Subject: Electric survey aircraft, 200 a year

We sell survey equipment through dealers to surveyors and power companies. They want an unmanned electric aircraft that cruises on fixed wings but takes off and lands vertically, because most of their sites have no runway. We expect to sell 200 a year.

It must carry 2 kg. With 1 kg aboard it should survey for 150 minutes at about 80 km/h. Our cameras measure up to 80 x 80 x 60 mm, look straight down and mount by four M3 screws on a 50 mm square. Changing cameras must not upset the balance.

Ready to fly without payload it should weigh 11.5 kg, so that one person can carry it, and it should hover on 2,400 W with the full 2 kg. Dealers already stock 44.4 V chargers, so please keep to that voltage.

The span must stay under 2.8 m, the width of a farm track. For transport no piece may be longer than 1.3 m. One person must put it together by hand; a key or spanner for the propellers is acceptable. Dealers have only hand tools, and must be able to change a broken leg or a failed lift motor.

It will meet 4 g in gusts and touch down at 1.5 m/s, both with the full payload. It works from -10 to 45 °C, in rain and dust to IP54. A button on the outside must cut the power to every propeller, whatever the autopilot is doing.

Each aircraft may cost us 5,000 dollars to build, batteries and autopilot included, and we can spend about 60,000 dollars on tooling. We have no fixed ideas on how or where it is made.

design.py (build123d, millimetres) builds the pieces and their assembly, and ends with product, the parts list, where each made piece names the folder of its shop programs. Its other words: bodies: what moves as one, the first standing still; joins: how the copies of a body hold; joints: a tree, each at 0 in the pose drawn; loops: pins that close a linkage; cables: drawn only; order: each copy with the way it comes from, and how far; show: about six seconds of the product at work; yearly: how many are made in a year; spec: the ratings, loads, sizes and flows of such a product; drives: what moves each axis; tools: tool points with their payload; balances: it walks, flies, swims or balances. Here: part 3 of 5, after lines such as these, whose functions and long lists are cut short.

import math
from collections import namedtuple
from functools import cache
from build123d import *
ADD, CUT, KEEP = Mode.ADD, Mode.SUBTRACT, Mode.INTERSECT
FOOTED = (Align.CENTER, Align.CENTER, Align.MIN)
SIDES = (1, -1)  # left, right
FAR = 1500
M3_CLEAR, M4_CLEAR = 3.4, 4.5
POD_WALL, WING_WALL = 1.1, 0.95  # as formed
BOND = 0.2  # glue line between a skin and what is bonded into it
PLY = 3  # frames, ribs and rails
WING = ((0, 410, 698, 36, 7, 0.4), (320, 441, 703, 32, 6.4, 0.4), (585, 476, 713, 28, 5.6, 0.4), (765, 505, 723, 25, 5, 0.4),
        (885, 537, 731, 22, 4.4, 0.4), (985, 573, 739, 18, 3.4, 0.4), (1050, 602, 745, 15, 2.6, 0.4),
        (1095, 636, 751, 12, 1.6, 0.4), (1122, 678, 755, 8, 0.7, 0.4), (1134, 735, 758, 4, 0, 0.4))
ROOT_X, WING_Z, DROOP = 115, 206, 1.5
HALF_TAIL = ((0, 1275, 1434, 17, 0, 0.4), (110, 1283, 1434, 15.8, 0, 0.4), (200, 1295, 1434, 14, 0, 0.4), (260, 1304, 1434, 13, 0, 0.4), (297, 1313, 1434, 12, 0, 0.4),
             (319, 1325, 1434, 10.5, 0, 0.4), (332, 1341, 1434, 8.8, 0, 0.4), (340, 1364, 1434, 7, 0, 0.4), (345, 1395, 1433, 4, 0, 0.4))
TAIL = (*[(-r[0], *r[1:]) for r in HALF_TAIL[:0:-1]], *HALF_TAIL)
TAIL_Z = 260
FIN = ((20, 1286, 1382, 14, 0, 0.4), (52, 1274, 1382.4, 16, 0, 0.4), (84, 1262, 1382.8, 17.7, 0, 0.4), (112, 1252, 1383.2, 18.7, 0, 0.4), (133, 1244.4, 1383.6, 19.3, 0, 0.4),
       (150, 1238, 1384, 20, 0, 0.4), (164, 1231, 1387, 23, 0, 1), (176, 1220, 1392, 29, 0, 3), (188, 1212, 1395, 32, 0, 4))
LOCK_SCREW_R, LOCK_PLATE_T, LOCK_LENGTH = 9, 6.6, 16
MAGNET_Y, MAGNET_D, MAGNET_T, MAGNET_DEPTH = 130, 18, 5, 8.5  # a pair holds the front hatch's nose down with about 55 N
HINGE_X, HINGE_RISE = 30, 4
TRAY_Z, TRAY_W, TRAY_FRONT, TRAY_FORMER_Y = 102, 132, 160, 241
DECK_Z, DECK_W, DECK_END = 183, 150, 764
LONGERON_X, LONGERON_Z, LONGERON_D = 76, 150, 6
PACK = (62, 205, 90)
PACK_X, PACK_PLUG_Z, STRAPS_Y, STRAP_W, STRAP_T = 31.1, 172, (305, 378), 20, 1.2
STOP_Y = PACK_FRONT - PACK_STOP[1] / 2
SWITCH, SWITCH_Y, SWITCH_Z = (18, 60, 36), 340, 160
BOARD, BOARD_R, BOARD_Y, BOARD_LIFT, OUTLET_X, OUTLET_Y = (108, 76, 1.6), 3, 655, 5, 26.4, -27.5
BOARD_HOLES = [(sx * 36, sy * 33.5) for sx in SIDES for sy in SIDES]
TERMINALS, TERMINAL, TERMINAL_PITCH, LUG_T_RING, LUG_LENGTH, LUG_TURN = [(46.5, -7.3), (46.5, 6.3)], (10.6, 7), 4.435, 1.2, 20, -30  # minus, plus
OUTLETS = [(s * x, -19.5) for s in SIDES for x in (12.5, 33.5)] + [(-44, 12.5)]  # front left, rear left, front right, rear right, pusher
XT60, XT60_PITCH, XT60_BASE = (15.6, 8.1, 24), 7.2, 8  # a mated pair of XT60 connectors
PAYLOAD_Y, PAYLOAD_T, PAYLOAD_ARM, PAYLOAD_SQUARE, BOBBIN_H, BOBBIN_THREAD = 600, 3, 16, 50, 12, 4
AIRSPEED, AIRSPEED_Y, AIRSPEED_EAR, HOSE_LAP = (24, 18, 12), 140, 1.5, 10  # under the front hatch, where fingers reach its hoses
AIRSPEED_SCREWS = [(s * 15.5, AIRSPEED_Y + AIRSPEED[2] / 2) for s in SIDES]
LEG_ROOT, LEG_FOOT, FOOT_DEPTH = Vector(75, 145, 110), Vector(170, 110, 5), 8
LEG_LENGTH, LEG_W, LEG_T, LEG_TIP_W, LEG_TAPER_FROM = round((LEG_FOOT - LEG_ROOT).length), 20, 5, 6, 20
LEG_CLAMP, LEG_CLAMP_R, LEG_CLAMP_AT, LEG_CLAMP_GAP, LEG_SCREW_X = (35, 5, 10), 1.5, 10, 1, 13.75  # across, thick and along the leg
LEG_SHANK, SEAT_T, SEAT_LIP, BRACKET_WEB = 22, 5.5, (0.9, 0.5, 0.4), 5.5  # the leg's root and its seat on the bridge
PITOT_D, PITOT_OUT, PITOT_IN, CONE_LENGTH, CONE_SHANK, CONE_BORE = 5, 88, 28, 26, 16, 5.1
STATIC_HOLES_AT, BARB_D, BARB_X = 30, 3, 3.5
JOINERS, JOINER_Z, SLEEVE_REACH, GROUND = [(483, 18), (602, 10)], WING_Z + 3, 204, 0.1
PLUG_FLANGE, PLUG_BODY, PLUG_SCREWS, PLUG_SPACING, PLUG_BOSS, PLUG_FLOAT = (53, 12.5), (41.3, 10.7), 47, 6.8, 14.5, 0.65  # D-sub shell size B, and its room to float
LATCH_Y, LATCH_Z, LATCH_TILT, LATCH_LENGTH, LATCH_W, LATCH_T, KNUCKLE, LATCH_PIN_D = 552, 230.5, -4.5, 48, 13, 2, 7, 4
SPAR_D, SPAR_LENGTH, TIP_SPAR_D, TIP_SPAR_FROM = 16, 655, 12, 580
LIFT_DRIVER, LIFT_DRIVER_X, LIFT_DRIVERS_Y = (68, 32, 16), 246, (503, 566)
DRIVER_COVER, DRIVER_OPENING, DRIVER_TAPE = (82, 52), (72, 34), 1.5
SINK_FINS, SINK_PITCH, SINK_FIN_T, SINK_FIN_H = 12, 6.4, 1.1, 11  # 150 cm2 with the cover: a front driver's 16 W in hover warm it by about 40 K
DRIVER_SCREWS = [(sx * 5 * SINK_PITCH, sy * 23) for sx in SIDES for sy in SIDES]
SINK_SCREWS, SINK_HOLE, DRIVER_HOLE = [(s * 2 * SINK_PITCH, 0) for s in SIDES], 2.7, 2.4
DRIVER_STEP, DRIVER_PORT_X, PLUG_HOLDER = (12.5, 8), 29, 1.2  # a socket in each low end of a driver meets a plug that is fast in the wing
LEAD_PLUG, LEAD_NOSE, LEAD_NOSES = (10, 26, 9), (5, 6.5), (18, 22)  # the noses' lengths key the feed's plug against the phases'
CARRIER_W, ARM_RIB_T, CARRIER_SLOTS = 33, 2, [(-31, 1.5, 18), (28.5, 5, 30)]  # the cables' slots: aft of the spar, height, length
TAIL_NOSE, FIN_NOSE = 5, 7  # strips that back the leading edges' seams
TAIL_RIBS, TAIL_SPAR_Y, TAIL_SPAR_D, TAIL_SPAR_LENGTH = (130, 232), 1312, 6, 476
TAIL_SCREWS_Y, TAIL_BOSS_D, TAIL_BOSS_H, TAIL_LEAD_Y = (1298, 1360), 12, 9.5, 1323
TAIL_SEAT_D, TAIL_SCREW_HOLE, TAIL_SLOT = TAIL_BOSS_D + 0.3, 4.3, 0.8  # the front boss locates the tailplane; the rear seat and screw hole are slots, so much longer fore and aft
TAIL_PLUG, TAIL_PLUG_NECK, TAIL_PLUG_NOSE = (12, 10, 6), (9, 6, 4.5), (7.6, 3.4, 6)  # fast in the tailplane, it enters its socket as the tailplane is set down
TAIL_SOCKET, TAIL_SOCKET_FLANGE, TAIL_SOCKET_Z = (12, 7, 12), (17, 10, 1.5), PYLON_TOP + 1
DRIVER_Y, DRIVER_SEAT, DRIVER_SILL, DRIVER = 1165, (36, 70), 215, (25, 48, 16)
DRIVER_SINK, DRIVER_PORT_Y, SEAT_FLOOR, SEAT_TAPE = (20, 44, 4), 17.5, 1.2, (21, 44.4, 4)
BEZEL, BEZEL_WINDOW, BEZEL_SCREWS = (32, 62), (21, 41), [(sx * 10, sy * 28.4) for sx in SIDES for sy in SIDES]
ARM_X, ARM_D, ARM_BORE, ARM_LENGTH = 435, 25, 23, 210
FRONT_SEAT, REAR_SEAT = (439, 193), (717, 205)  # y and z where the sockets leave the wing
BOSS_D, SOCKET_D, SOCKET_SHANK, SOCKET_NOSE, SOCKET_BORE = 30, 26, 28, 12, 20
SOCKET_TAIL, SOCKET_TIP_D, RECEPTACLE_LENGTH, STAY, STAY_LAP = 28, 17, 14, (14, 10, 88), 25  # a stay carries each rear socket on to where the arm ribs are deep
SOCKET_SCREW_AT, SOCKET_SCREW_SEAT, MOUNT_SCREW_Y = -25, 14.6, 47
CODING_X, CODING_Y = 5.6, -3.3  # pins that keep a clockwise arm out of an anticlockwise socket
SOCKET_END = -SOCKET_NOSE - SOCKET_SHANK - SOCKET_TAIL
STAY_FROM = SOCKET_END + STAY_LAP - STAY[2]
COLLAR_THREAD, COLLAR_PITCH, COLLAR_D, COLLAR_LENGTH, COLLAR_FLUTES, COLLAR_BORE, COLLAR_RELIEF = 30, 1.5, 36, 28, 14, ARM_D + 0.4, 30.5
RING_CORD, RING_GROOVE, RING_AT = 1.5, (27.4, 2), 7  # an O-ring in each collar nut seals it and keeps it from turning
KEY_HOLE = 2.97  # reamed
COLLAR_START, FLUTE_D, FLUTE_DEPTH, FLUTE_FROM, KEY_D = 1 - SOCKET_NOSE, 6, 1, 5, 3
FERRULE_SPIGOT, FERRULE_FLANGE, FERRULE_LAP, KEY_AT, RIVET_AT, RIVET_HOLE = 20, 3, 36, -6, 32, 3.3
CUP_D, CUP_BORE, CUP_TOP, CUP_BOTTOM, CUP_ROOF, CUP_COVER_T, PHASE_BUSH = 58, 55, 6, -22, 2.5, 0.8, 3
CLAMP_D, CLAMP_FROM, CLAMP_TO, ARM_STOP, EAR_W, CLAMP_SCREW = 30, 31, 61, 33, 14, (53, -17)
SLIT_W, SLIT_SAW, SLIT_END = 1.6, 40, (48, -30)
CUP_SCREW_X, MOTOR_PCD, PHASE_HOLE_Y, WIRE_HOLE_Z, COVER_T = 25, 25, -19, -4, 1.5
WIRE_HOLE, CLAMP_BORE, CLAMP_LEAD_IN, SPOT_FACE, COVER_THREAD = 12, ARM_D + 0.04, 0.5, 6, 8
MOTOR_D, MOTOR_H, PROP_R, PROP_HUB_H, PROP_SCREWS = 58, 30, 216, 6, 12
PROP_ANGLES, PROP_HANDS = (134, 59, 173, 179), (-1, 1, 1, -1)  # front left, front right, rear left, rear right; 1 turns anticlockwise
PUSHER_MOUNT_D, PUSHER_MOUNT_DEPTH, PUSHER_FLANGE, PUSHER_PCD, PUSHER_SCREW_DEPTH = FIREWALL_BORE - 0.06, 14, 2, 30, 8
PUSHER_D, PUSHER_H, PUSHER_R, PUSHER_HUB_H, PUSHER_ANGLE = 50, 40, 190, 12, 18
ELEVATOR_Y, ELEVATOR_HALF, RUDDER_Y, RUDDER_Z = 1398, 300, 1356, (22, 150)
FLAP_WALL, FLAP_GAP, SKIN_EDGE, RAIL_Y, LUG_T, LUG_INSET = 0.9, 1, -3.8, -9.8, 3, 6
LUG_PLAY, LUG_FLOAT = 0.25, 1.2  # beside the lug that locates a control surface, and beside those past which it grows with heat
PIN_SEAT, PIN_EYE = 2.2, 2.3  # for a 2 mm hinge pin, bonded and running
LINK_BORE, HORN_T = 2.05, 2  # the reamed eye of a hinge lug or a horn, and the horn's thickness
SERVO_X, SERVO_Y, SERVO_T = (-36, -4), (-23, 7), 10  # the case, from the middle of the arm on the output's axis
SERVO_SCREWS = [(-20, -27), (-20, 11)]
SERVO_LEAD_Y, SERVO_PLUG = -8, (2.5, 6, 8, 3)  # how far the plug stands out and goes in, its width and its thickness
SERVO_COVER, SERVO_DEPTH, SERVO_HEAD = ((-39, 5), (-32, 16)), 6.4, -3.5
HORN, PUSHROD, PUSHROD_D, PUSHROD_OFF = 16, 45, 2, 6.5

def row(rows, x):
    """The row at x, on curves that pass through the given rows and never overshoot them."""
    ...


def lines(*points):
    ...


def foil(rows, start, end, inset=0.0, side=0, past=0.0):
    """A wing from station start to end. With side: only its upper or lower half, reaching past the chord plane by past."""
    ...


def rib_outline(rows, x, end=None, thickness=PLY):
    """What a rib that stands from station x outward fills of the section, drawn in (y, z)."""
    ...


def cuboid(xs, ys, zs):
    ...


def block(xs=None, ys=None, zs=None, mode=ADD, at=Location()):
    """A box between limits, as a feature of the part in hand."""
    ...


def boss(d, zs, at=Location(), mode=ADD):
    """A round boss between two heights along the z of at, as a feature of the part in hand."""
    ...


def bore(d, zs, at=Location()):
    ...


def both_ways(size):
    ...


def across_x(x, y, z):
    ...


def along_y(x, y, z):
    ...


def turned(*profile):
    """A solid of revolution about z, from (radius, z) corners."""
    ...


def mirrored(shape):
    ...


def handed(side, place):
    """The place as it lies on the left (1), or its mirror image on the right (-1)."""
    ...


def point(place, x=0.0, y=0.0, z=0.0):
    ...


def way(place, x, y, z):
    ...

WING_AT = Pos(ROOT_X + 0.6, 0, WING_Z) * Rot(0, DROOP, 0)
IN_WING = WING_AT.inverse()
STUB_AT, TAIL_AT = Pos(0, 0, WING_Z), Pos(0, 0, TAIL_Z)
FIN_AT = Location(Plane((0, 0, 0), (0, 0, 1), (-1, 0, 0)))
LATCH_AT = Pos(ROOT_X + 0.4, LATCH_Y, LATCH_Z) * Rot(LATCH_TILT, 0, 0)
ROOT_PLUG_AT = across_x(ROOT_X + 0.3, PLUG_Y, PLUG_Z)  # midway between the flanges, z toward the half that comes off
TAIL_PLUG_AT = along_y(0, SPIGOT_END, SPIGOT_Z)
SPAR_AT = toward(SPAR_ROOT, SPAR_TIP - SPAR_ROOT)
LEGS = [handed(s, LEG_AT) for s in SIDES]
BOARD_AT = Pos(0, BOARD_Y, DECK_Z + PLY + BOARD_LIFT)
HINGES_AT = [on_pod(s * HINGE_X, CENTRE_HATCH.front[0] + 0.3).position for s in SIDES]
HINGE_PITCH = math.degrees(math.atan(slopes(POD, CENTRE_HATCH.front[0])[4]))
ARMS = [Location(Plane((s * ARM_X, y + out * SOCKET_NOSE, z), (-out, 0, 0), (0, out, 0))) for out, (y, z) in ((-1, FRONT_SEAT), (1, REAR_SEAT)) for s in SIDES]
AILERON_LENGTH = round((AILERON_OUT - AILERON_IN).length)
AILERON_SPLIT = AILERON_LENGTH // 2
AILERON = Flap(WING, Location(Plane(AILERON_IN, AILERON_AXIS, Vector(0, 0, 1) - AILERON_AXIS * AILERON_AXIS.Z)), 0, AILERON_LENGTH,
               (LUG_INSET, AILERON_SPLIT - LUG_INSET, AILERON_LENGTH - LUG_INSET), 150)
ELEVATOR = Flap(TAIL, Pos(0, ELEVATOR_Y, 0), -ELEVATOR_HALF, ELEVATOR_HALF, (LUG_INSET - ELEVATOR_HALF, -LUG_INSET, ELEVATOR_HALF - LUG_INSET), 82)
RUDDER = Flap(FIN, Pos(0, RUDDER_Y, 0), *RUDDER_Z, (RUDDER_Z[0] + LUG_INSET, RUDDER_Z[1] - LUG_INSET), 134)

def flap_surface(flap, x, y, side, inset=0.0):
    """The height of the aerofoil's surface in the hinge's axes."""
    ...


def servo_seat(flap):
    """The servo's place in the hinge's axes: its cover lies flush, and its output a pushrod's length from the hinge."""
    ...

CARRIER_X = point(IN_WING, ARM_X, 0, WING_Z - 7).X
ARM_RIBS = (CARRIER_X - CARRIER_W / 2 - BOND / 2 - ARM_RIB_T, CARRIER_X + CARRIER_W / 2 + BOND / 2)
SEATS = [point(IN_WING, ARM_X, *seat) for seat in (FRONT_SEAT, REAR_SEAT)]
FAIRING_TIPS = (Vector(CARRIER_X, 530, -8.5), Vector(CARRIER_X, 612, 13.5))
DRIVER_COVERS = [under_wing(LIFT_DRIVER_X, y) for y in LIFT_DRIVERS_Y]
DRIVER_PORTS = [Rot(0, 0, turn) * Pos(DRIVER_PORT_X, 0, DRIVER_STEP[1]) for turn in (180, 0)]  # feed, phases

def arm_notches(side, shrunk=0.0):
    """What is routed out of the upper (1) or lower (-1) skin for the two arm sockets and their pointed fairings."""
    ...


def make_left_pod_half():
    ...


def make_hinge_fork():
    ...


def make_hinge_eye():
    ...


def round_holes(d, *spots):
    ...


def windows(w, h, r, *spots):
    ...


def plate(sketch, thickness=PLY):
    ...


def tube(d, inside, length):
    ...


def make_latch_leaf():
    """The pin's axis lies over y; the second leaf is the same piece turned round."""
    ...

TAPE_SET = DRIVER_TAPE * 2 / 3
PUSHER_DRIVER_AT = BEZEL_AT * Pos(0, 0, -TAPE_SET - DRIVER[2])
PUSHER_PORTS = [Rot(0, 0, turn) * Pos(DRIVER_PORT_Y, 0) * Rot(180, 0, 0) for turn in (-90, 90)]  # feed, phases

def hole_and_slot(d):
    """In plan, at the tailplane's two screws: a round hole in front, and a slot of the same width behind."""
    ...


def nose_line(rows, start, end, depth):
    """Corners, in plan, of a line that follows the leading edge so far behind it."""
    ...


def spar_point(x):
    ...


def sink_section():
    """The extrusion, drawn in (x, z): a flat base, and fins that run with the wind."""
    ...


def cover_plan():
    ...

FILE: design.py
def make_driver_cover():
    """A lift driver's heat sink. Its base lies flush in the wing's underside, and its fins are sloped at both ends"""
    half = DRIVER_COVER[1] / 2
    with BuildPart() as part:
        extrude(Plane.XZ * sink_section(), amount=half, both=True)
        with BuildSketch(Plane.YZ):
            Polygon((SINK_FIN_H - half, -SINK_FIN_H), (half - SINK_FIN_H, -SINK_FIN_H), (half + COVER_T, COVER_T), (-half - COVER_T, COVER_T), align=None)
        extrude(amount=DRIVER_COVER[0], both=True, mode=KEEP)
        extrude(cover_plan(), amount=SINK_FIN_H, both=True, mode=KEEP)
        for d, spots in ((DRIVER_HOLE, DRIVER_SCREWS), (SINK_HOLE, SINK_SCREWS)):
            for x, y in spots:
                bore(d, (0, COVER_T), Pos(x, y))
    return part.part


def tail_rib(x):
    with BuildSketch() as sketch:
        add(rib_outline(TAIL, x, ELEVATOR_Y + RAIL_Y - 0.05))
        round_holes(TAIL_SPAR_D + 0.2, (TAIL_SPAR_Y, 0))
        windows(36, 5.5, 2.5, (TAIL_SPAR_Y + 32, 0))
        windows(20, 20, 1, (row(TAIL, x + PLY)[1] + WING_WALL + TAIL_NOSE + 0.6 - 10, 0))
    return plate(sketch)


def make_inner_tail_rib():
    return tail_rib(TAIL_RIBS[0])


def make_outer_tail_rib():
    return tail_rib(TAIL_RIBS[1])


def make_tailplane_nose():  # backs the leading edge's seam; the right one is the same piece turned over
    start, end = 10 + BOND, HALF_TAIL[5][0]
    with BuildPart() as part:
        add(foil(TAIL, start, end, WING_WALL + BOND))
        with BuildSketch():
            Polygon((start - 1, 0), (end + 1, 0), *nose_line(TAIL, start - 1, end + 1, WING_WALL + TAIL_NOSE)[::-1], align=None)
        extrude(amount=20, both=True, mode=KEEP)
    return part.part


def make_tailplane_core():  # the elevator's plug slides into a T-slot from the left
    head, neck = TAIL_PLUG, TAIL_PLUG_NECK
    floor = TAIL_SOCKET_Z + 0.1 + neck[2] - TAIL_Z
    with BuildPart() as part:
        add(foil(TAIL, -10, 10, WING_WALL + BOND))
        block(None, (ELEVATOR_Y + RAIL_Y - 5, FAR), None, CUT)
        for ys, h in (((1283, 1290), 5), ((1331, 1352), 9.5), ((1368, 1381), 6)):
            block(None, ys, both_ways(h), CUT)
        for y in TAIL_SCREWS_Y:
            boss(TAIL_BOSS_D, both_ways(2 * TAIL_BOSS_H), Pos(0, y))
        extrude(hole_and_slot(TAIL_SCREW_HOLE), amount=TAIL_BOSS_H, both=True, mode=CUT)
        for (w, length, _), zs in ((head, (floor - 0.1, floor + head[2] + 0.1)), (neck, (-20, floor))):
            block((-w / 2 - 0.1, 20), both_ways(length + 0.2), zs, CUT, Pos(0, TAIL_LEAD_Y))
        bore(TAIL_SPAR_D + 0.2, (-20, 20), across_x(0, TAIL_SPAR_Y, 0))
    return part.part


def carrier_slots(grown, mode):
    for aft, z, length in CARRIER_SLOTS:
        with Locations((spar_point(CARRIER_X).Y + aft, z)):
            SlotOverall(length + grown, 12 + grown, mode=mode)


def arm_rib(x):
    """One is bonded to each side of an arm carrier and takes the rotors' bending"""
    spar = spar_point(x + ARM_RIB_T / 2)
    with BuildSketch() as sketch:
        add(rib_outline(WING, x, None, ARM_RIB_T))
        round_holes(SPAR_D + 0.4, (spar.Y, spar.Z))
        carrier_slots(2, CUT)
    return plate(sketch, ARM_RIB_T)


def make_inner_arm_rib():
    return arm_rib(ARM_RIBS[0])


def make_outer_arm_rib():
    return arm_rib(ARM_RIBS[1])


@cache
def make_left_arm_carrier():
    """A box rib that beds both arms' sockets and the rear one's stay between the arm ribs; its ends are the pointed fairings."""
    x, half, tail, (front, rear) = CARRIER_X, CARRIER_W / 2, SOCKET_SHANK + SOCKET_TAIL, (IN_WING * arm for arm in ARMS[::2])
    with BuildPart() as outside:
        add(foil(WING, x - half - 2, x + half + 2))
        for seat, tip, inward in zip(SEATS, FAIRING_TIPS, (1, -1)):
            rings = [(seat, BOSS_D / 2), (seat + Vector(0, inward * (SOCKET_SHANK + 3), 0), BOSS_D / 2), (seat + Vector(0, inward * tail, -0.5 * inward), SOCKET_TIP_D / 2 + 2.2), (tip, 1.2)]
            add(Solid.make_loft([Wire.make_circle(r, Plane(along_y(*centre))) for centre, r in rings], ruled=True))
    with BuildPart() as notches:
        for side in SIDES:
            extrude(arm_notches(side, 0.3), amount=30, dir=(0, 0, side))
    with BuildPart() as room:
        add(foil(WING, x - half + 1.5, x + half - 1.5, WING_WALL + BOND + 1.5))
        block(None, (FRONT_SEAT[0] + tail + 2, REAR_SEAT[0] - tail - 6), None, KEEP)
        boss(STAY[0] + 3, (STAY_FROM, 0), rear, CUT)
        block(both_ways(CARRIER_W), both_ways(5), (STAY_FROM, STAY_FROM + 12), CUT, rear)
    with BuildPart() as part:
        add(foil(WING, x - half, x + half, WING_WALL + BOND))
        block(None, (REAR_SEAT[0] - 24, FAR), None, CUT)
        add(outside.part & notches.part)
        add(room.part, mode=CUT)
        for arm, reach in ((front, SOCKET_END - 12), (rear, STAY_FROM - 1)):
            bed = [(STAY[0] / 2 + 0.1, reach), (STAY[0] / 2 + 0.1, SOCKET_END - 0.3), (SOCKET_TIP_D / 2 + 0.15, SOCKET_END - 0.3), (SOCKET_D / 2 + 0.1, -SOCKET_NOSE - SOCKET_SHANK), (SOCKET_D / 2 + 0.1, 0)]
            add(arm * turned((0, reach), *bed, (0, 0)), mode=CUT)
            bore(3.2, (0, 20), arm * along_y(0, 0, SOCKET_SCREW_AT))
            bore(6.4, (SOCKET_SCREW_SEAT, 25), arm * along_y(0, 0, SOCKET_SCREW_AT))
        bore(SPAR_D + 0.2, (200, 400), SPAR_AT)
        with BuildSketch(Plane.YZ.offset(x)) as slots:
            carrier_slots(0, ADD)
        extrude(slots.sketch, amount=half + 1, both=True, mode=CUT)
    return part.part


def make_right_arm_carrier():
    return mirrored(make_left_arm_carrier())


# ---------------------------------------------------------------- control surfaces
def flap_section(flap, x, inset=0.0):
    """A round nose about the hinge, and straight flanks to the trailing edge."""
    p = point(flap.hinge, x)
    r = min(abs(flap_surface(flap, x, 0, s)) for s in SIDES) - inset
    chord, drop = (row(flap.rows, p.X)[2] - p.Y) * way(flap.hinge, 0, 1, 0).Y, -p.Z
    if inset:
        short = (r - 0.4) / (r + inset - 0.4)
        chord, drop = chord * short, drop * short
    aim, spread = math.atan2(drop, chord), math.acos((r - 0.4) / math.hypot(chord, drop))
    top, bottom = (Vector(x, r * math.cos(aim + s * spread), r * math.sin(aim + s * spread)) for s in SIDES)
    return Wire([Edge.make_three_point_arc(top, (x, -r, 0), bottom)] + lines(bottom, (x, chord, drop - 0.4), (x, chord, drop + 0.4), top))


def flap_body(flap, start, end, inset=0.0):
    return Solid.make_loft([flap_section(flap, x, inset) for x in (start, end)], ruled=True)


def flap_piece(flap, start, end):
    """A hollow length of control surface. One too long for the printer is two, joined by a spigot"""
    lugs = [x for x in flap.lugs if start < x < end]
    with BuildPart() as room:
        add(flap_body(flap, start - 1, end + 1, FLAP_WALL))
        for x in lugs + [flap.horn]:
            block((x - LUG_INSET - 2, x + LUG_INSET + 2), (-10, 5), None, CUT)
    with BuildPart() as part:
        add(flap_body(flap, start, end))
        if start < flap.horn < end:
            with BuildSketch(Plane.YZ.offset(flap.horn)):
                Polygon((1.5, -1), (1.5, -8), (-2.2, 2 - HORN), (2.4, -1.6 - HORN), (14, -1), align=None)
                with Locations((0, -HORN)):
                    Circle(3.05)
            extrude(amount=HORN_T / 2, both=True)
            bore(LINK_BORE, (-2, 2), across_x(flap.horn, 0, -HORN))
        add(room.part, mode=CUT)
        if start > flap.start:
            add(flap_body(flap, start + 0.5, start + 6, 0.4) & cuboid(None, (5.5, 16), None))
            add(Solid.extrude(Face(flap_section(flap, start + 2, FLAP_WALL + 0.15)), (-10, 0, 0)) & cuboid(None, (6, 15), None))
        for x in lugs:
            play = LUG_PLAY if flap is RUDDER or x == flap.lugs[1] else LUG_FLOAT
            block((x - LUG_T / 2 - play, x + LUG_T / 2 + play), (-10, 3.2), None, CUT)
            bore(PIN_SEAT, (-LUG_INSET - 0.1, LUG_INSET + 0.1), across_x(x, 0, 0))
    return part.part


@cache
def make_left_inner_aileron():
    return flap_piece(AILERON, 0, AILERON_SPLIT)


@cache
def make_left_outer_aileron():
    return flap_piece(AILERON, AILERON_SPLIT, AILERON_LENGTH)


def make_right_inner_aileron():
    return mirrored(make_left_inner_aileron())


def make_right_outer_aileron():
    return mirrored(make_left_outer_aileron())


def make_left_elevator():
    return flap_piece(ELEVATOR, 0, ELEVATOR_HALF)


def make_right_elevator():
    return flap_piece(ELEVATOR, -ELEVATOR_HALF, 0)


def make_rudder():
    return flap_piece(RUDDER, *RUDDER_Z)


def make_hinge_lug():
    with BuildPart() as part:
        with BuildSketch(Plane.YZ):
            Circle(2.7)
            with Locations((RAIL_Y / 2 - 0.5, 0)):
                Rectangle(1 - RAIL_Y, 3)
            with Locations(((RAIL_Y + PLY) / 2 - 1.3, 0)):
                Rectangle(-(RAIL_Y + PLY) - 2.6, 4.6)
            Circle(LINK_BORE / 2, mode=CUT)
        extrude(amount=LUG_T / 2, both=True)
    return part.part


def rail(flap, start, end, wall=WING_WALL):
    """The strip that closes the skins ahead of a control surface and takes its hinge lugs"""
    spots = [start + (end - start) * k / 8 for k in range(9)]
    edges = [[(x, s * min(s * flap_surface(flap, x, y, s, wall + BOND) for y in (RAIL_Y, RAIL_Y + PLY))) for x in spots] for s in SIDES]
    with BuildSketch() as sketch:
        Polygon(*edges[1], *edges[0][::-1], align=None)
        windows(LUG_T + 0.2, 3.2, 0.2, *[(x, 0) for x in flap.lugs])
    return plate(sketch)


def make_aileron_rail():
    return rail(AILERON, -7.2, AILERON_LENGTH + 2.8)


def make_elevator_rail():
    return rail(ELEVATOR, -ELEVATOR_HALF - 4, ELEVATOR_HALF + 4)


def make_rudder_post():
    return rail(RUDDER, FIN[0][0], RUDDER_Z[1] + 5, POD_WALL - BOND / 2)


def servo_frame(flap, wall=WING_WALL):
    """Bonded between both skins round a servo's opening, in the servo's axes"""
    (x0, x1), (y0, y1), at = *SERVO_COVER, flap.hinge * servo_seat(flap)
    with BuildPart() as part:
        block((x0 - 3, x1 + 3), (y0 - 3, y1 + 3), (-SERVO_DEPTH - 3, 4.2 - SERVO_DEPTH))
        block((x0 + 1, x1), (y0 - 0.8, y1 + 0.8), (-SERVO_DEPTH, 25))
        block((x0 - 0.3, x1 + 0.3), (y0 - 0.3, y1 + 0.3), (-20, 1.25 - SERVO_DEPTH), CUT)
        block((SERVO_X[0] - 0.3, x1 - 1.5), (SERVO_Y[0] - 0.3, SERVO_Y[1] + 0.3), None, CUT)
        for x, y in SERVO_SCREWS:
            block((x - 5, x + 5), (y - 4.5, y + 4.5), (-20, 1), CUT)
            bore(1.7, (0, 30), Pos(x, y))
            for xs in ((x0 + 2.7, x - 7), (x + 7, x1 - 1.5)):
                block(xs, (y - 2.6, y + 2.6), None, CUT)
        for xs, zs in (((x0 - 4, x0 + 4), (-3, 3)), ((x0 - 0.3, x0 + 4), (-20, 0))):
            block(xs, (SERVO_LEAD_Y - 4.5, SERVO_LEAD_Y + 4.5), zs, CUT)
        add(at.inverse() * foil(flap.rows, at.position.X + x0 - 9, at.position.X + x1 + 9, wall + BOND), mode=KEEP)
    return part.part


@cache
def make_left_servo_frame():
    return servo_frame(AILERON)


def make_right_servo_frame():
    return mirrored(make_left_servo_frame())


def make_elevator_servo_frame():
    return servo_frame(ELEVATOR)


def make_rudder_servo_frame():
    return servo_frame(RUDDER, POD_WALL)


@cache
def make_left_servo_cover():
    (x0, x1), (y0, y1) = SERVO_COVER
    with BuildPart() as part:
        with BuildSketch(Plane.XY.offset(-SERVO_DEPTH)):
            with Locations(((x0 + x1) / 2, (y0 + y1) / 2)):
                RectangleRounded(x1 - x0, y1 - y0, 3)
            windows(3.2, 16, 1.5, (0, 0))
        extrude(amount=1.2)
        for x, y in SERVO_SCREWS:
            boss(7, (-SERVO_DEPTH + 1, -1), Pos(x, y))
            bore(4.6, (-10, SERVO_HEAD), Pos(x, y))
            bore(2.5, (-10, 0), Pos(x, y))
    return part.part


def make_right_servo_cover():
    return mirrored(make_left_servo_cover())


PUSHROD_BEND, PUSHROD_LEG = 3.5, 3.5


def make_pushrod():
    """Its legs lie along x, at y = 0 and y = PUSHROD."""
    with BuildPart() as part:
        with BuildLine() as path:
            FilletPolyline((-PUSHROD_LEG, 0), (PUSHROD_OFF, 0), (PUSHROD_OFF, PUSHROD), (-PUSHROD_LEG, PUSHROD), radius=PUSHROD_BEND)
        with BuildSketch(Plane.YZ.offset(-PUSHROD_LEG)):
            Circle(PUSHROD_D / 2)
        sweep(path=path.line)
    return part.part


# ---------------------------------------------------------------- arms
def socket_outline():
    """(radius, z) from the tail's end to the face."""
    r, shank, tip = COLLAR_THREAD / 2, SOCKET_D / 2, SOCKET_TIP_D / 2
    return [(tip, SOCKET_END), (shank, -SOCKET_NOSE - SOCKET_SHANK), (shank, -SOCKET_NOSE), (r - 1, -SOCKET_NOSE), (r, 1 - SOCKET_NOSE), (r, -1), (r - 1, 0)]


STAY_BORE = STAY[0] + 0.1


def socket_seat():
    """The ferrule's seat, and behind it the receptacle's with its shoulder."""
    r, floor = ARM_BORE / 2, -FERRULE_SPIGOT - 1
    return [(r + 0.5, 0), (r, -0.5), (r, floor), (SOCKET_BORE / 2, floor), (SOCKET_BORE / 2, floor - RECEPTACLE_LENGTH), (STAY_BORE / 2, floor - RECEPTACLE_LENGTH)]


def key_slot():
    """Keeps the motor upright; drawn in (z, x)"""
    with BuildSketch() as sketch:
        SlotCenterToCenter(1 - 2 * KEY_AT, KEY_D + 0.1)
    return sketch.sketch


def make_arm_socket():
    """The screw in the fairing's top clocks it in the carrier, and the receptacle in it."""
    with BuildPart() as part:
        add(turned((STAY_BORE / 2, SOCKET_END), *socket_outline(), *socket_seat()))
        extrude(Plane((0, 0, 0), (0, 0, 1), (0, 1, 0)) * key_slot(), amount=COLLAR_THREAD, mode=CUT)
        bore(3, (0, 20), along_y(0, 0, SOCKET_SCREW_AT))
    return part.part


def ferrule_outline():
    r, end = ARM_BORE / 2 - 0.03, FERRULE_FLANGE + FERRULE_LAP
    return [(r - 0.5, -FERRULE_SPIGOT), (r, 0.5 - FERRULE_SPIGOT), (r, 0), (14, 0), (14, FERRULE_FLANGE), (r, FERRULE_FLANGE), (r, end - 0.5), (r - 0.5, end)]


def make_arm_ferrule():
    with BuildPart() as part:
        add(turned((SOCKET_BORE / 2, -FERRULE_SPIGOT), *ferrule_outline(), (SOCKET_BORE / 2, FERRULE_FLANGE + FERRULE_LAP)))
        bore(KEY_HOLE, (0, 20), along_y(0, 0, KEY_AT))
        bore(RIVET_HOLE, (0, 20), along_y(0, 0, RIVET_AT))
    return part.part


def collar_outline():
    r, end = COLLAR_D / 2, COLLAR_START + COLLAR_LENGTH
    return [(r - 0.5, COLLAR_START), (r, COLLAR_START + 0.5), (r, end - 8), (r - 3.5, end)]


def make_collar_nut():
    thread, relief, lip = COLLAR_THREAD / 2, COLLAR_RELIEF / 2, COLLAR_BORE / 2
    with BuildPart() as part:
        add(turned((thread, COLLAR_START), *collar_outline(), (lip, COLLAR_START + COLLAR_LENGTH), (lip, FERRULE_FLANGE), (relief, FERRULE_FLANGE), (relief, 0), (thread, 0)))
        bore(RING_GROOVE[0], both_ways(RING_GROOVE[1]), Pos(0, 0, RING_AT))
        with BuildSketch(Plane.XY.offset(COLLAR_START + FLUTE_FROM)):
            with PolarLocations((COLLAR_D + FLUTE_D) / 2 - FLUTE_DEPTH, COLLAR_FLUTES):
                Circle(FLUTE_D / 2)
        extrude(amount=COLLAR_LENGTH, mode=CUT)
    return part.part


def mount_plan():
    with BuildSketch() as sketch:
        Circle(CUP_D / 2)
        Rectangle(CLAMP_D, CLAMP_TO, align=(Align.CENTER, Align.MIN))
        fillet(sketch.vertices().filter_by_position(Axis.Y, 10, CLAMP_FROM), 6.5)
    return sketch.sketch


def clamp_section():
    with BuildSketch() as sketch:
        Circle(CLAMP_D / 2)
        Rectangle(EAR_W, -CUP_BOTTOM, align=(Align.CENTER, Align.MAX))
        fillet(sketch.vertices().filter_by_position(Axis.Y, CUP_BOTTOM + 1, -1), 5.5)
    return sketch.sketch


def cup_pocket():
    with BuildSketch() as sketch:
        Circle(CUP_BORE / 2)
        round_holes(8, *[(s * CUP_SCREW_X, 0) for s in SIDES])
        fillet([v for v in sketch.vertices() if abs(v.Y) > 1], 3.5)
    return sketch.sketch


def make_motor_mount():
    """z is the motor's axis; the arm comes in along y. The screw in the clamp's top enters the arm and holds that axis upright."""
    with BuildPart() as part:
        extrude(Pos(0, 0, CUP_BOTTOM) * mount_plan(), amount=CUP_TOP - CUP_BOTTOM)
        block(None, (CLAMP_FROM, FAR), None, CUT)
        extrude(Plane.XZ.offset(-CLAMP_TO) * clamp_section(), amount=CLAMP_TO - CLAMP_FROM)
        extrude(Pos(0, 0, CUP_BOTTOM) * cup_pocket(), amount=CUP_TOP - CUP_ROOF - CUP_BOTTOM, mode=CUT)
        bore(CLAMP_BORE, (ARM_STOP, CLAMP_TO), along_y(0, 0, 0))
        add(along_y(0, CLAMP_TO, 0) * turned((0, -1.5), (CLAMP_BORE / 2 + CLAMP_LEAD_IN - 1.5, -1.5), (CLAMP_BORE / 2 + CLAMP_LEAD_IN, 0), (0, 0)), mode=CUT)
        bore(3, (0, CLAMP_D), Pos(0, MOUNT_SCREW_Y))
        bore(WIRE_HOLE, (20, ARM_STOP), along_y(0, 0, WIRE_HOLE_Z))
        with PolarLocations(MOTOR_PCD / 2, 4, 45):
            Hole(M3_CLEAR / 2)
        bore(WIRE_HOLE, (0, CUP_TOP), Pos(0, PHASE_HOLE_Y))
        for s in SIDES:
            bore(3, (CUP_BOTTOM, CUP_BOTTOM + COVER_THREAD), Pos(s * CUP_SCREW_X, 0))
            bore(2.5, (CUP_BOTTOM, CUP_BOTTOM + COVER_THREAD + 2), Pos(s * CUP_SCREW_X, 0))
        with BuildSketch(Plane.YZ):
            with Locations((SLIT_END[0] + 20, SLIT_END[1])):
                SlotCenterToCenter(40, SLIT_SAW)
        extrude(amount=SLIT_W / 2, both=True, mode=CUT)
        bore(SPOT_FACE, (EAR_W / 2, 20), across_x(0, *CLAMP_SCREW))
        bore(M3_CLEAR, (0, 20), across_x(0, *CLAMP_SCREW))
        bore(3, (-20, 0), across_x(0, *CLAMP_SCREW))
    return part.part


def make_mount_cover():
    with BuildSketch() as sketch:
        Circle(CUP_D / 2)
        round_holes(3.4, *[(s * CUP_SCREW_X, 0) for s in SIDES])
    return plate(sketch, CUP_COVER_T)


def make_propeller_plate():
    with BuildSketch() as sketch:
        Circle(10)
        round_holes(3.2, *[(s * PROP_SCREWS / 2, 0) for s in SIDES])
        round_holes(4.2, (0, 0))
    return plate(sketch, COVER_T)


XT60_PINS = [(s * XT60_PITCH / 2, 0) for s in SIDES]
TERMINAL_PINS = [(i * TERMINAL_PITCH, j * TERMINAL_PITCH) for i in (-1, 0, 1) for j in (-1, 0, 1)]


def make_power_board():
    with BuildSketch() as sketch:
        RectangleRounded(*BOARD[:2], BOARD_R)
        round_holes(3.2, *BOARD_HOLES)
        with Locations(TERMINALS):
            round_holes(1.85, *TERMINAL_PINS)
        with Locations(OUTLETS):
            round_holes(4.5, *XT60_PINS)
    return plate(sketch, BOARD[2])


# ---------------------------------------------------------------- bought parts
def screw(d, length, head_d, head_h, socket=0.0, crown=0.3, point_length=0.0):
    """A screw with a hexagon socket or, without one, a cross recess."""
    tip = (0.2, point_length) if point_length else (0.38 * d, 0.12 * d)
    with BuildPart() as part:
        add(turned((0, -length), (tip[0], -length), (d / 2, tip[1] - length), (d / 2, 0), (head_d / 2, 0), (head_d / 2, head_h - crown), (head_d / 2 - crown, head_h), (0, head_h)))
        with BuildSketch(Plane.XY.offset(head_h)):
            if socket:
                RegularPolygon(socket / 2, 6, major_radius=False)
            else:
                Rectangle(d, d / 4)
                Rectangle(d / 4, d)
        extrude(amount=-0.55 * head_h, mode=CUT)
    return part.part


def button_screw(length):  # ISO 7380 M3
    return screw(3, length, 5.7, 1.65, 2, 1.3)


def tapping_screw(d, length):  # ISO 7049
    return screw(d, length, 1.9 * d, 0.83 * d, 0, 0.33 * d, 0.8 * d)


def nut(d, flats, height, collar):  # ISO 10511
    with BuildPart() as part:
        with BuildSketch():
            RegularPolygon(flats / 2, 6, major_radius=False)
        extrude(amount=height)
        boss(0.94 * flats, (height, height + collar))
        bore(d, (0, height + collar))
    return part.part


def insert(d, length):
    return turned((d / 2, 0), (d / 2, -length), (d / 2 + 0.5, -length), (d / 2 + 0.5, 0))


def dowel(d, length):  # ISO 2338
    c = d / 10
    return turned((0, 0), (d / 2 - c, 0), (d / 2, c), (d / 2, length - c), (d / 2 - c, length), (0, length))


def casing(w, length, h, r=3):
    with BuildPart() as part:
        with BuildSketch():
            RectangleRounded(w, length, r)
        extrude(amount=h)
        chamfer(part.edges().group_by(Axis.Z)[-1], min(r / 3, 1))
    return part.part


def stator(d, h, shaft, pcd, thread, teeth):
    """An outrunner's base, bearing tube and wound teeth."""
    r = d / 2
    with BuildPart() as part:
        add(turned((5.5, 0), (r - 1.5, 0), (r - 0.5, 1), (r - 0.5, 3), (pcd / 2 + 3.5, 3), (pcd / 2 + 3.5, 7), (11, 7), (11, h - 7.2), (shaft / 2 + 0.03, h - 7.2), (shaft / 2 + 0.03, 3), (5.5, 3)))
        with BuildSketch(Plane.XY.offset(9)):
            Circle(15)
            Circle(10, mode=CUT)
            with PolarLocations((r + 10.4) / 2, teeth):
                Rectangle(r - 18.6, 70 / teeth)
        extrude(amount=h - 17)
        with PolarLocations(pcd / 2, 4, 45 if thread == 3 else 0):
            Cylinder(thread / 2, 6, align=FOOTED, mode=CUT)
    return part.part


def bell(d, h, shaft, poles):
    """An outrunner's bell with its magnets, shaft and retaining clip."""
    r = d / 2
    with BuildPart() as part:
        add(turned((0, 1), (shaft / 2, 1), (shaft / 2, 2), (4.5, 2), (4.5, 2.9), (shaft / 2, 2.9), (shaft / 2, h - 7), (10, h - 7), (12, h - 3), (r - 1.5, h - 4.5), (r - 1.5, 4), (r, 4), (r, h - 3),
                   (r - 3, h - 1), (12, h), (0, h)))
        with BuildSketch(Plane.XY.offset(8.5)):
            with PolarLocations(r - 2.4, poles):
                Rectangle(2.2, 120 / poles)
        extrude(amount=h - 16)
    return part.part


def make_lift_stator():
    return stator(MOTOR_D, MOTOR_H, 6, MOTOR_PCD, 3, 18)

def make_lift_bell():
    with BuildPart() as part:
        add(bell(MOTOR_D, MOTOR_H, 6, 24))
        boss(4, (MOTOR_H, MOTOR_H + PROP_HUB_H + 1))
        for s in SIDES:
            bore(3, (MOTOR_H - 6, MOTOR_H), Pos(s * PROP_SCREWS / 2, 0))
    return part.part


def make_pusher_stator():
    return stator(PUSHER_D, PUSHER_H, 6, PUSHER_PCD, 4, 12)


def make_pusher_bell():
    with BuildPart() as part:
        add(bell(PUSHER_D, PUSHER_H, 6, 14))
        boss(6, (PUSHER_H, PUSHER_H + PUSHER_HUB_H + 10))
    return part.part


def propeller(radius, pitch, widest, hub_d, hub_h, hand):
    """Two twisted blades; hand 1 pulls toward +z when it turns anticlockwise."""
    def section(r, chord, thick, angle):
        outline = [(0.42, 0), (0.3, 0.5), (-0.05, 0.62), (-0.58, 0.04), (-0.58, -0.04), (-0.05, -0.3), (0.3, -0.36)]
        at = Pos(r, 0, hub_h / 2) * Rot(hand * angle, 0, 0)
        p = [point(at, 0, hand * u * chord, v * thick) for u, v in outline]
        return Wire([Edge.make_spline(p[4:] + p[:4], parameters=list(range(7))), Edge.make_line(p[3], p[4])])

    twist = lambda r: math.degrees(math.atan(pitch / (2 * math.pi * r)))
    shape = [(0.03, 0.36, 0.7, 0), (0.13, 0.42, 0.55, 0.25), (0.24, 0.86, 0.5, 0.75), (0.36, 1, 0.45, 1), (0.5, 0.94, 0.4, 1), (0.64, 0.81, 0.34, 1), (0.78, 0.66, 0.28, 1), (0.9, 0.5, 0.22, 1), (0.97, 0.37, 0.18, 1), (1, 0.2, 0.15, 1)]
    blade = Solid.make_loft([section(f * radius, c * widest, t * min(hub_h + 2, 11), k * twist(f * radius)) for f, c, t, k in shape])
    with BuildPart() as part:
        boss(hub_d, (0, hub_h))
        with PolarLocations(0, 2):
            add(blade)
        bore(hub_d, (hub_h, 2 * hub_h))
        bore(hub_d, (-hub_h, 0))
    return part.part


def lift_propeller(hand):
    with BuildPart() as part:
        add(propeller(PROP_R, 147, 46, 24, PROP_HUB_H, hand))
        bore(4.05, (0, PROP_HUB_H))
        for s in SIDES:
            bore(3.2, (0, PROP_HUB_H), Pos(s * PROP_SCREWS / 2, 0))
    return part.part


def make_pusher_propeller():
    """Its cambered side faces the motor: it drives the aircraft forward when it turns anticlockwise, seen from behind, which also tightens its nut."""
    with BuildPart() as part:
        add(Pos(0, 0, PUSHER_HUB_H) * Rot(180, 0, 0) * propeller(PUSHER_R, 254, 30, 24, PUSHER_HUB_H, -1))
        bore(6.05, (0, PUSHER_HUB_H))
    return part.part


def lead_nose(length, grown=0.0):
    with BuildSketch() as sketch:
        RectangleRounded(LEAD_NOSE[0] + 2 * grown, length + 2 * grown, 1.5 + grown)
    return sketch.sketch


def lead_plug(nose):
    """Its nose points to -z, and its leads leave toward +x."""
    with BuildPart() as part:
        add(casing(*LEAD_PLUG, 1.5))
        extrude(lead_nose(nose), amount=-LEAD_NOSE[1])
        chamfer(part.edges().group_by(Axis.Z)[0], 0.6)
    return part.part


def driver_sockets(ports):
    """Cuts the feed's and the phases' socket, each with a lead-in, into the driver in hand."""
    for port, nose in zip(ports, LEAD_NOSES):
        extrude(port * lead_nose(nose, -0.02), amount=-LEAD_NOSE[1] - 0.1, mode=CUT)
        extrude(port * lead_nose(nose, 0.6), amount=-0.7, taper=45, mode=CUT)


def make_lift_driver():
    with BuildPart() as part:
        add(casing(*LIFT_DRIVER[:2], DRIVER_STEP[1]))
        add(casing(LIFT_DRIVER[0] - 2 * DRIVER_STEP[0], *LIFT_DRIVER[1:]))
        driver_sockets(DRIVER_PORTS)
        for x, y in SINK_SCREWS:
            bore(2.5, (0, 6), Pos(x, y))
    return part.part


def make_pusher_driver():
    """The gasket lies on its shoulder and the bezel on both ends of its sink."""
    (w, length, h), top = DRIVER_SINK, DRIVER[2]
    with BuildPart() as part:
        with BuildSketch():
            RectangleRounded(*DRIVER[:2], 1)
        extrude(amount=top)
        chamfer(part.edges().group_by(Axis.Z)[0], 0.4)
        block(both_ways(w), both_ways(length), (top, top + TAPE_SET))
        for k in range(-3, 4):
            block((3 * k - 0.7, 3 * k + 0.7), both_ways(BEZEL_WINDOW[1] - 1), (top, top + h))
        driver_sockets(PUSHER_PORTS)
    return part.part


def make_elevator_plug():
    """z = 0 is where it meets its socket; its lead leaves toward +x."""
    neck = TAIL_PLUG_NECK[2]
    with BuildPart() as part:
        for (w, length, h), z in ((TAIL_PLUG_NOSE, -TAIL_PLUG_NOSE[2]), (TAIL_PLUG_NECK, 0), (TAIL_PLUG, neck)):
            block(both_ways(w), both_ways(length), (z, z + h))
        chamfer(part.edges().group_by(Axis.Z)[0], 0.6)
    return part.part


def make_elevator_socket():
    nose_w, nose_length, nose_h = TAIL_PLUG_NOSE
    with BuildPart() as part:
        for w, length, h in (TAIL_SOCKET, TAIL_SOCKET_FLANGE):
            block(both_ways(w), both_ways(length), (-h, 0))
        block(both_ways(nose_w - 0.04), both_ways(nose_length - 0.04), (-nose_h - 0.2, 0), CUT)
        chamfer(part.faces().sort_by(Axis.Z)[-1].inner_wires()[0].edges(), 1)
    return part.part


def make_arm_tube():  # its two holes are drilled in line in one jig, drawn as bought
    with BuildPart() as part:
        add(tube(ARM_D, ARM_BORE, ARM_LENGTH))
        bore(RIVET_HOLE, (0, 20), along_y(0, 0, RIVET_AT - FERRULE_FLANGE))
        bore(3.05, (0, 20), along_y(0, 0, ARM_LENGTH + ARM_STOP - MOUNT_SCREW_Y))
    return part.part


def make_rivet():
    return turned((0, -5), (2.2, -5), (2.2, -2.75), (1.6, -2.75), (1.6, 0), (3.2, 0), (3.2, 0.3), (1.5, 1), (0, 1))


def arm_connector(male):
    """Three phase contacts, two holes for coding pins and a keyway; z = 0 is where the halves meet. The plug's keyway ends on the arm's key."""
    key = FERRULE_SPIGOT + 1 + KEY_AT - KEY_D / 2
    with BuildPart() as part:
        boss(SOCKET_BORE - 0.1, (0.05, key + 4.5) if male else (-RECEPTACLE_LENGTH, -0.05))
        block(both_ways(KEY_D + 0.1), (7.9, 11), (key - 0.05, 20) if male else (-20, 0), CUT)
        for a in (30, 150, 270):
            contact = Rot(0, 0, a) * Pos(5.2, 0)
            boss(3.5, (-7, 1), contact) if male else bore(3.7, (-8, 0), contact)
        for s in SIDES:
            bore(2.1, both_ways(12.2), Pos(s * CODING_X, CODING_Y))
    return part.part


def xt60_section(shrunk=0.0):
    """Two cut corners key it."""
    with BuildSketch() as sketch:
        Rectangle(XT60[0] - 2 * shrunk, XT60[1] - 2 * shrunk)
        chamfer(sketch.vertices().group_by(Axis.X)[0], 2.5 - shrunk / 2)
    return sketch.sketch


def make_driver_socket():
    with BuildPart() as part:
        extrude(xt60_section(), amount=XT60_BASE)
        extrude(xt60_section(1), amount=XT60_BASE + 7.5)
        for x, y in XT60_PINS:
            boss(4.3, (-3, 0), Pos(x, y))
    return part.part


def make_driver_plug():
    with BuildPart() as part:
        extrude(Pos(0, 0, XT60_BASE) * xt60_section(), amount=XT60[2] - XT60_BASE)
        extrude(xt60_section(1.025), amount=XT60_BASE + 7.7, mode=CUT)
    return part.part


def make_battery_terminal():
    side, h = TERMINAL
    with BuildPart() as part:
        block(both_ways(side), both_ways(side), (0, h))
        for x, y in TERMINAL_PINS:
            boss(1.6, (-3, 0), Pos(x, y))
        bore(5, (0.6, h))
    return part.part


def make_battery_lug():
    with BuildPart() as part:
        boss(10, (0, LUG_T_RING))
        block((0, 10), both_ways(6), (0, LUG_T_RING))
        boss(8, (8, LUG_LENGTH), across_x(0, 0, 4.1))
        bore(5.3, (0, LUG_T_RING))
    return part.part


def make_stop_nut():
    return turned((2, -1), (7.5, -1), (7.5, 0), (2.7, 0), (2.7, PLY - 0.1), (2, PLY - 0.1))


def make_leg():
    """A leaf spring, tapered so that it bends evenly: 385 N and 540 MPa when the laden aircraft lands at 1.5 m/s."""
    edge = [(LEG_W / 2 - 1, -LEG_SHANK), (LEG_W / 2, 1 - LEG_SHANK), (LEG_W / 2, LEG_TAPER_FROM), (LEG_TIP_W / 2, LEG_LENGTH - FOOT_DEPTH), (LEG_TIP_W / 2, LEG_LENGTH)]
    with BuildPart() as part:
        with BuildSketch(Plane.XZ):
            Polygon(*edge, *[(-x, z) for x, z in edge[::-1]], align=None)
        extrude(amount=LEG_T / 2, both=True)
        chamfer(part.edges().filter_by(Axis.X).group_by(Axis.Z)[0], 0.5)
    return part.part


def barbs(root, tip):
    """The total and the static port, each with a cone that leads its hose on."""
    r, cone = BARB_D / 2, tip + math.copysign(2.5, root - tip)
    for s in SIDES:
        add(Pos(s * BARB_X, 0) * turned((0, root), (r, root), (r, cone), (r - 0.4, tip), (0, tip)))
        bore(1.6, (root + math.copysign(3, root - tip), tip), Pos(s * BARB_X, 0))


def make_pitot_tube():
    """A pitot-static probe from its tip at z = 0: the bore leads to one barb, and the ring of static holes, by the jacket round that bore, to the other."""
    r, end = PITOT_D / 2, PITOT_OUT + PITOT_IN
    with BuildPart() as part:
        add(turned((0.7, 0), (1.5, 0.4), (2.2, 1.6), (r, 4), (r, end - 11.9), (6, end - 11.9), (6, end), (0, end), (0, end - 1.5), (0.7, end - 1.5)))
        add(turned((1.1, STATIC_HOLES_AT - 2), (2, STATIC_HOLES_AT - 2), (2, end - 6), (1.1, end - 6)), mode=CUT)
        barbs(end, end + HOSE_LAP)
        bore(1.2, (0, BARB_X), across_x(0, 0, end - 2.3))
        block((-BARB_X - 0.5, -1.5), both_ways(1), (end - 8, end - 2), CUT)
        for a in (45, 135, 225, 315):
            bore(0.8, (1.5, 4), Rot(0, 0, a) * across_x(0, 0, STATIC_HOLES_AT))
    return part.part


def d_sub(male):
    """D-sub 9W4 on floating bushes. z = 0 is midway between the two flanges; the wires leave toward +z."""
    face = PLUG_SPACING / 2
    with BuildPart() as part:
        with BuildSketch(Plane.XY.offset(face)):
            RectangleRounded(*PLUG_FLANGE, 1)
            round_holes(2.3, *[(s * PLUG_SCREWS / 2, 0) for s in SIDES])
        extrude(amount=1)
        block(*map(both_ways, PLUG_BODY), (face + 1, 12))
        with BuildSketch(Plane.XY.offset(face)):
            if male:
                Trapezoid(40.4, 9.6, 80)
            Trapezoid(38.4 + 0.3 * male, 8 + 0.2 * male, 80, mode=CUT if male else ADD)
        extrude(amount=-6)
    return part.part


def make_latch_pin():  # its balls, which sink in while the button is pressed, are drawn as a bead
    r, half = LATCH_PIN_D / 2, LATCH_LENGTH / 2
    return turned((0, -half - 5), (r - 0.5, -half - 5), (r, -half - 4), (r, -half - 2.2), (r + 0.45, -half - 1.4), (r + 0.45, -half - 0.7), (r, -half - 0.1), (r, half + 0.1), (3, half + 0.1), (2.2, half + 6),
                  (3.3, half + 7), (3.3, half + 13), (1.8, half + 13), (1.8, half + 15), (0, half + 15))


def make_wing_screw():
    with BuildPart() as part:
        add(turned((0, -LOCK_LENGTH), (1.6, -LOCK_LENGTH), (2, 0.5 - LOCK_LENGTH), (2, 0), (3.5, 0), (3, 4), (0, 4)))
        with BuildSketch(Plane.XZ):
            with Locations((0, 4.5)):
                RectangleRounded(20, 4.5, 2)
        extrude(amount=1.2, both=True)
    return part.part


def make_thumb_screw():
    return turned((0, -25), (1.6, -25), (2, -24.5), (2, 0), (4, 0), (4, 3), (5.5, 3), (5.5, 8.4), (5, 9), (0, 9))


def make_servo_case():
    with BuildPart() as part:
        block(SERVO_X, SERVO_Y, both_ways(SERVO_T))
        chamfer(part.edges().filter_by(Axis.X), 0.8)
        for x, y in SERVO_SCREWS:
            block((x - 4, x + 4), (y - 4.1, y + 4.1), (-1, 1))
            bore(2.4, (-2, 2), Pos(x, y))
        bore(5.06, (SERVO_X[1] - 6, 0), across_x(0, 0, 0))
        add(make_servo_plug(-0.05), mode=CUT)
    return part.part


def make_servo_plug(grown=0.0):
    out, inside, w, t = SERVO_PLUG
    return cuboid((SERVO_X[0] - out, SERVO_X[0] + inside), [SERVO_LEAD_Y + y for y in both_ways(w + grown)], both_ways(t + grown))


def make_servo_arm():
    with BuildPart() as part:
        with BuildSketch(Plane.YZ):
            Circle(3.6)
            Polygon((-3.4, 0), (-2.6, -HORN), (2.6, -HORN), (3.4, 0), align=None)
            with Locations((0, -HORN)):
                Circle(2.65)
            round_holes(PUSHROD_D + 0.08, (0, -HORN))
        extrude(amount=1, both=True)
        boss(7, (SERVO_X[1] + 0.1, -0.5), across_x(0, 0, 0))
        boss(5, (SERVO_X[1] - 5.9, -1), across_x(0, 0, 0))
    return part.part


def make_battery_pack():
    """Its front face, with the socket and the pull loop, lies at y = 0."""
    w, length, h = PACK
    with BuildPart() as part:
        block(both_ways(w), (0, length), (0, h))
        fillet(part.edges().filter_by(Axis.Y), 3)
        z = PACK_PLUG_Z - TRAY_Z - PLY
        block(both_ways(22), (0, 10), (z - 5, z + 5), CUT)
        with BuildSketch(Plane.YZ):
            with Locations((-5, 48)):
                RectangleRounded(30, 21, 9)
                RectangleRounded(27, 18, 7.5, mode=CUT)
        extrude(amount=STRAP_W / 2, both=True)
    return part.part


def make_battery_plug():
    with BuildPart() as part:
        block(both_ways(22.05), (0, 10), both_ways(10.05))
        block(both_ways(26), (-22, 0), both_ways(13))
    return part.part


def make_strap():
    w, h = 2 * PACK_X + PACK[0], PACK[2] + PLY
    with BuildPart() as part:
        with BuildSketch(Plane.XZ):
            RectangleRounded(w + 2 * STRAP_T, h + 2 * STRAP_T, STRAP_T)
            Rectangle(w, h, mode=CUT)
        extrude(amount=STRAP_W / 2, both=True)
    return part.part


def make_bobbin():
    half = [(0, BOBBIN_THREAD), (1.5, BOBBIN_THREAD), (1.5, 0), (5, 0), (5, 1.5)]
    return turned(*half, (4, BOBBIN_H / 2), *[(r, BOBBIN_H - z) for r, z in half[::-1]])


def panel_part(d, length):
    return turned((0, -length), (d / 2, -length), (d / 2, 0), (d / 2 + 1, 0), (d / 2 + 0.6, 1.2), (d / 2 - 1.5, 1.2), (d / 2 - 1.5, 1.8), (0, 1.8))


def make_airspeed_sensor():
    """Its total and static ports point along -z; the barometer lies behind the static one."""
    with BuildPart() as part:
        add(casing(*AIRSPEED, 2))
        block(both_ways(38), (AIRSPEED[1] / 2 - AIRSPEED_EAR, AIRSPEED[1] / 2), (2, AIRSPEED[2] - 2))
        for x, y in AIRSPEED_SCREWS:
            bore(2.4, (0, AIRSPEED[1]), along_y(x, 0, y - AIRSPEED_Y))
        barbs(0, -HOSE_LAP - 1)
    return part.part


def make_magnet():
    r = MAGNET_D / 2
    return turned((0, 0), (r - 0.2, 0), (r, 0.2), (r, MAGNET_T - 0.2), (r - 0.2, MAGNET_T), (0, MAGNET_T))


def make_clinch_nut():
    return turned((1.5, -0.9), (2.1, -0.9), (2.1, 0), (3.15, 0), (3.15, 1.5), (1.5, 1.5))


def make_o_ring():
    with BuildPart() as part:
        Torus((ARM_D + RING_CORD) / 2, RING_CORD / 2)
    return part.part


def make_foot():
    with BuildPart() as part:
        Sphere(LEG_FOOT.Z, arc_size1=0, align=FOOTED)
        boss(2 * LEG_FOOT.Z, (-FOOT_DEPTH, 0))
        block(both_ways(LEG_TIP_W), both_ways(LEG_T), (-FOOT_DEPTH, 0), CUT)
    return part.part


def wing_sleeve(d):  # its end is plugged with resin, drawn as part of the tube
    return turned((d / 2, 0), (d / 2 + 1, 0), (d / 2 + 1, SLEEVE_REACH + 1), (0, SLEEVE_REACH + 1), (0, SLEEVE_REACH - 2), (d / 2, SLEEVE_REACH - 2))


# ---------------------------------------------------------------- where the copies lie
WINGS = [handed(s, WING_AT) for s in SIDES]
LATCHES = [handed(s, LATCH_AT) for s in SIDES]
LEAVES = [latch * Rot(0, 0, turn) for s, latch in zip(SIDES, LATCHES) for turn in ((180, 0) if s > 0 else (0, 180))]  # pod, wing, pod, wing
PLUGS = [handed(s, ROOT_PLUG_AT) for s in SIDES] + [TAIL_PLUG_AT]
SOCKETS = [plug * Rot(0, 180, 0) for plug in PLUGS]
HINGES = [Pos(p + Vector(0, 0, HINGE_RISE)) * Rot(HINGE_PITCH, 0, 0) for p in HINGES_AT]
SPARS = [handed(s, WING_AT * SPAR_AT) for s in SIDES]
OUTLETS_AT = [BOARD_AT * Pos(x, y, BOARD[2]) for x, y in OUTLETS]
TERMINALS_AT = [BOARD_AT * Pos(x, y, BOARD[2]) for x, y in TERMINALS]
LUGS_AT = [place * Pos(0, 0, TERMINAL[1]) * Rot(0, 0, LUG_TURN) for place in TERMINALS_AT]
LIFT_COVERS = [handed(s, WING_AT * cover) for cover in DRIVER_COVERS for s in SIDES]  # as the arms are numbered
LIFT_DRIVERS = [cover * Pos(0, 0, COVER_T) * Rot(0, 0, 90 - 90 * s) for cover, s in zip(LIFT_COVERS, SIDES * 2)]
FEED_PLUGS, PHASE_PLUGS = ([driver * lift * Pos(0, 0, 0.1) for driver in LIFT_DRIVERS] + [PUSHER_DRIVER_AT * pusher * Pos(0, 0, SEAT_FLOOR + 0.1)] for lift, pusher in zip(DRIVER_PORTS, PUSHER_PORTS))
LEG_CLAMPS = [leg * Pos(0, 0, LEG_CLAMP_AT) for leg in LEGS]
LIFT_COVER_SCREWS = [cover * Pos(x, y) * Rot(180, 0, 0) for cover in LIFT_COVERS for x, y in DRIVER_SCREWS]
ARM_PLUGS = [arm * Pos(0, 0, -FERRULE_SPIGOT - 1) for arm in ARMS]
CODING_PINS = [plug * Pos(s * hand * CODING_X, CODING_Y, -6) for plug, hand in zip(ARM_PLUGS, PROP_HANDS) for s in SIDES]  # in the receptacle, then in the plug
SWITCH_AT = Pos(LONGERON_X, SWITCH_Y, SWITCH_Z)
STOP_AT = Pos(0, STOP_Y, TRAY_Z + PLY)
JOINER_HALF = ROOT_X + SLEEVE_REACH - 2
UPRIGHT = Location(Plane((0, 0, 0), (0, 1, 0), (1, 0, 0)))  # stands a rib up across the span

# Control surfaces 1 to 4: left aileron, right aileron, elevator, rudder
CONTROLS = [(1, WING_AT, AILERON), (-1, WING_AT, AILERON), (1, TAIL_AT, ELEVATOR), (1, FIN_AT, RUDDER)]
FLAPS = [handed(s, at * flap.hinge) for s, at, flap in CONTROLS]
SERVOS = [handed(s, at * flap.hinge * servo_seat(flap)) for s, at, flap in CONTROLS]
SERVO_CASES = [servo * Rot(0, 90 - 90 * s, 0) for servo, (s, _, _) in zip(SERVOS, CONTROLS)]
FLIPS = [Rot(0, 0, 90 - 90 * s) for s, _, _ in CONTROLS]
SERVO_ARMS = [hinge * Pos(s * flap.horn, *tuple(servo_seat(flap).position)[1:]) for hinge, (s, _, flap) in zip(FLAPS, CONTROLS)]
ARM_PINS = [point(arm, 0, 0, -HORN) for arm in SERVO_ARMS]
HORN_PINS = [point(hinge, s * flap.horn, 0, -HORN) for hinge, (s, _, flap) in zip(FLAPS, CONTROLS)]
OUTWARD = [way(hinge, s, 0, 0) for hinge, (s, _, _) in zip(FLAPS, CONTROLS)]
PUSHRODS = [Location(Plane(a, x, x.cross(b - a))) for a, b, x in zip(ARM_PINS, HORN_PINS, OUTWARD)]
LUGS = [[hinge * Pos(s * x, 0, 0) for x in flap.lugs] for hinge, (s, _, flap) in zip(FLAPS, CONTROLS)]
RAILS = [hinge * Pos(0, RAIL_Y + PLY * (s > 0), 0) * Rot(90, 0, 0) * Rot(0, 90 - 90 * s, 0) for hinge, (s, _, _) in zip(FLAPS, CONTROLS)]
DECK_TOP, PAYLOAD_Z = DECK_Z + PLY, DECK_Z - BOBBIN_H - PAYLOAD_T


def standing(y):
    """Stands a frame up across the pod, from y aft."""
    return Pos(0, y + PLY, 0) * Rot(90, 0, 0)


def ribs_at(at, x, thickness=PLY):
    return [handed(s, at) * Pos(x if s > 0 else -x - thickness, 0, 0) * UPRIGHT for s in SIDES]


if __name__ == "__main__":
    here = Location()
    stators, bells, wing_screw, small_screw = make_lift_stator(), make_lift_bell(), make_wing_screw(), tapping_screw(2.2, 6.5)
    m3x8, m3x12, m3_nut, m4_insert = button_screw(8), button_screw(12), nut(3, 5.5, 2.4, 1.6), insert(4, 6)
    hinge_pin, leaf, lug, hinge_fork, hinge_eye = dowel(2, 12), make_latch_leaf(), make_hinge_lug(), make_hinge_fork(), make_hinge_eye()

    def at(places, piece):
        return [place * piece for place in places]

    assembly = Compound(children=[
        here * make_left_pod_half(),  # Left pod half-1
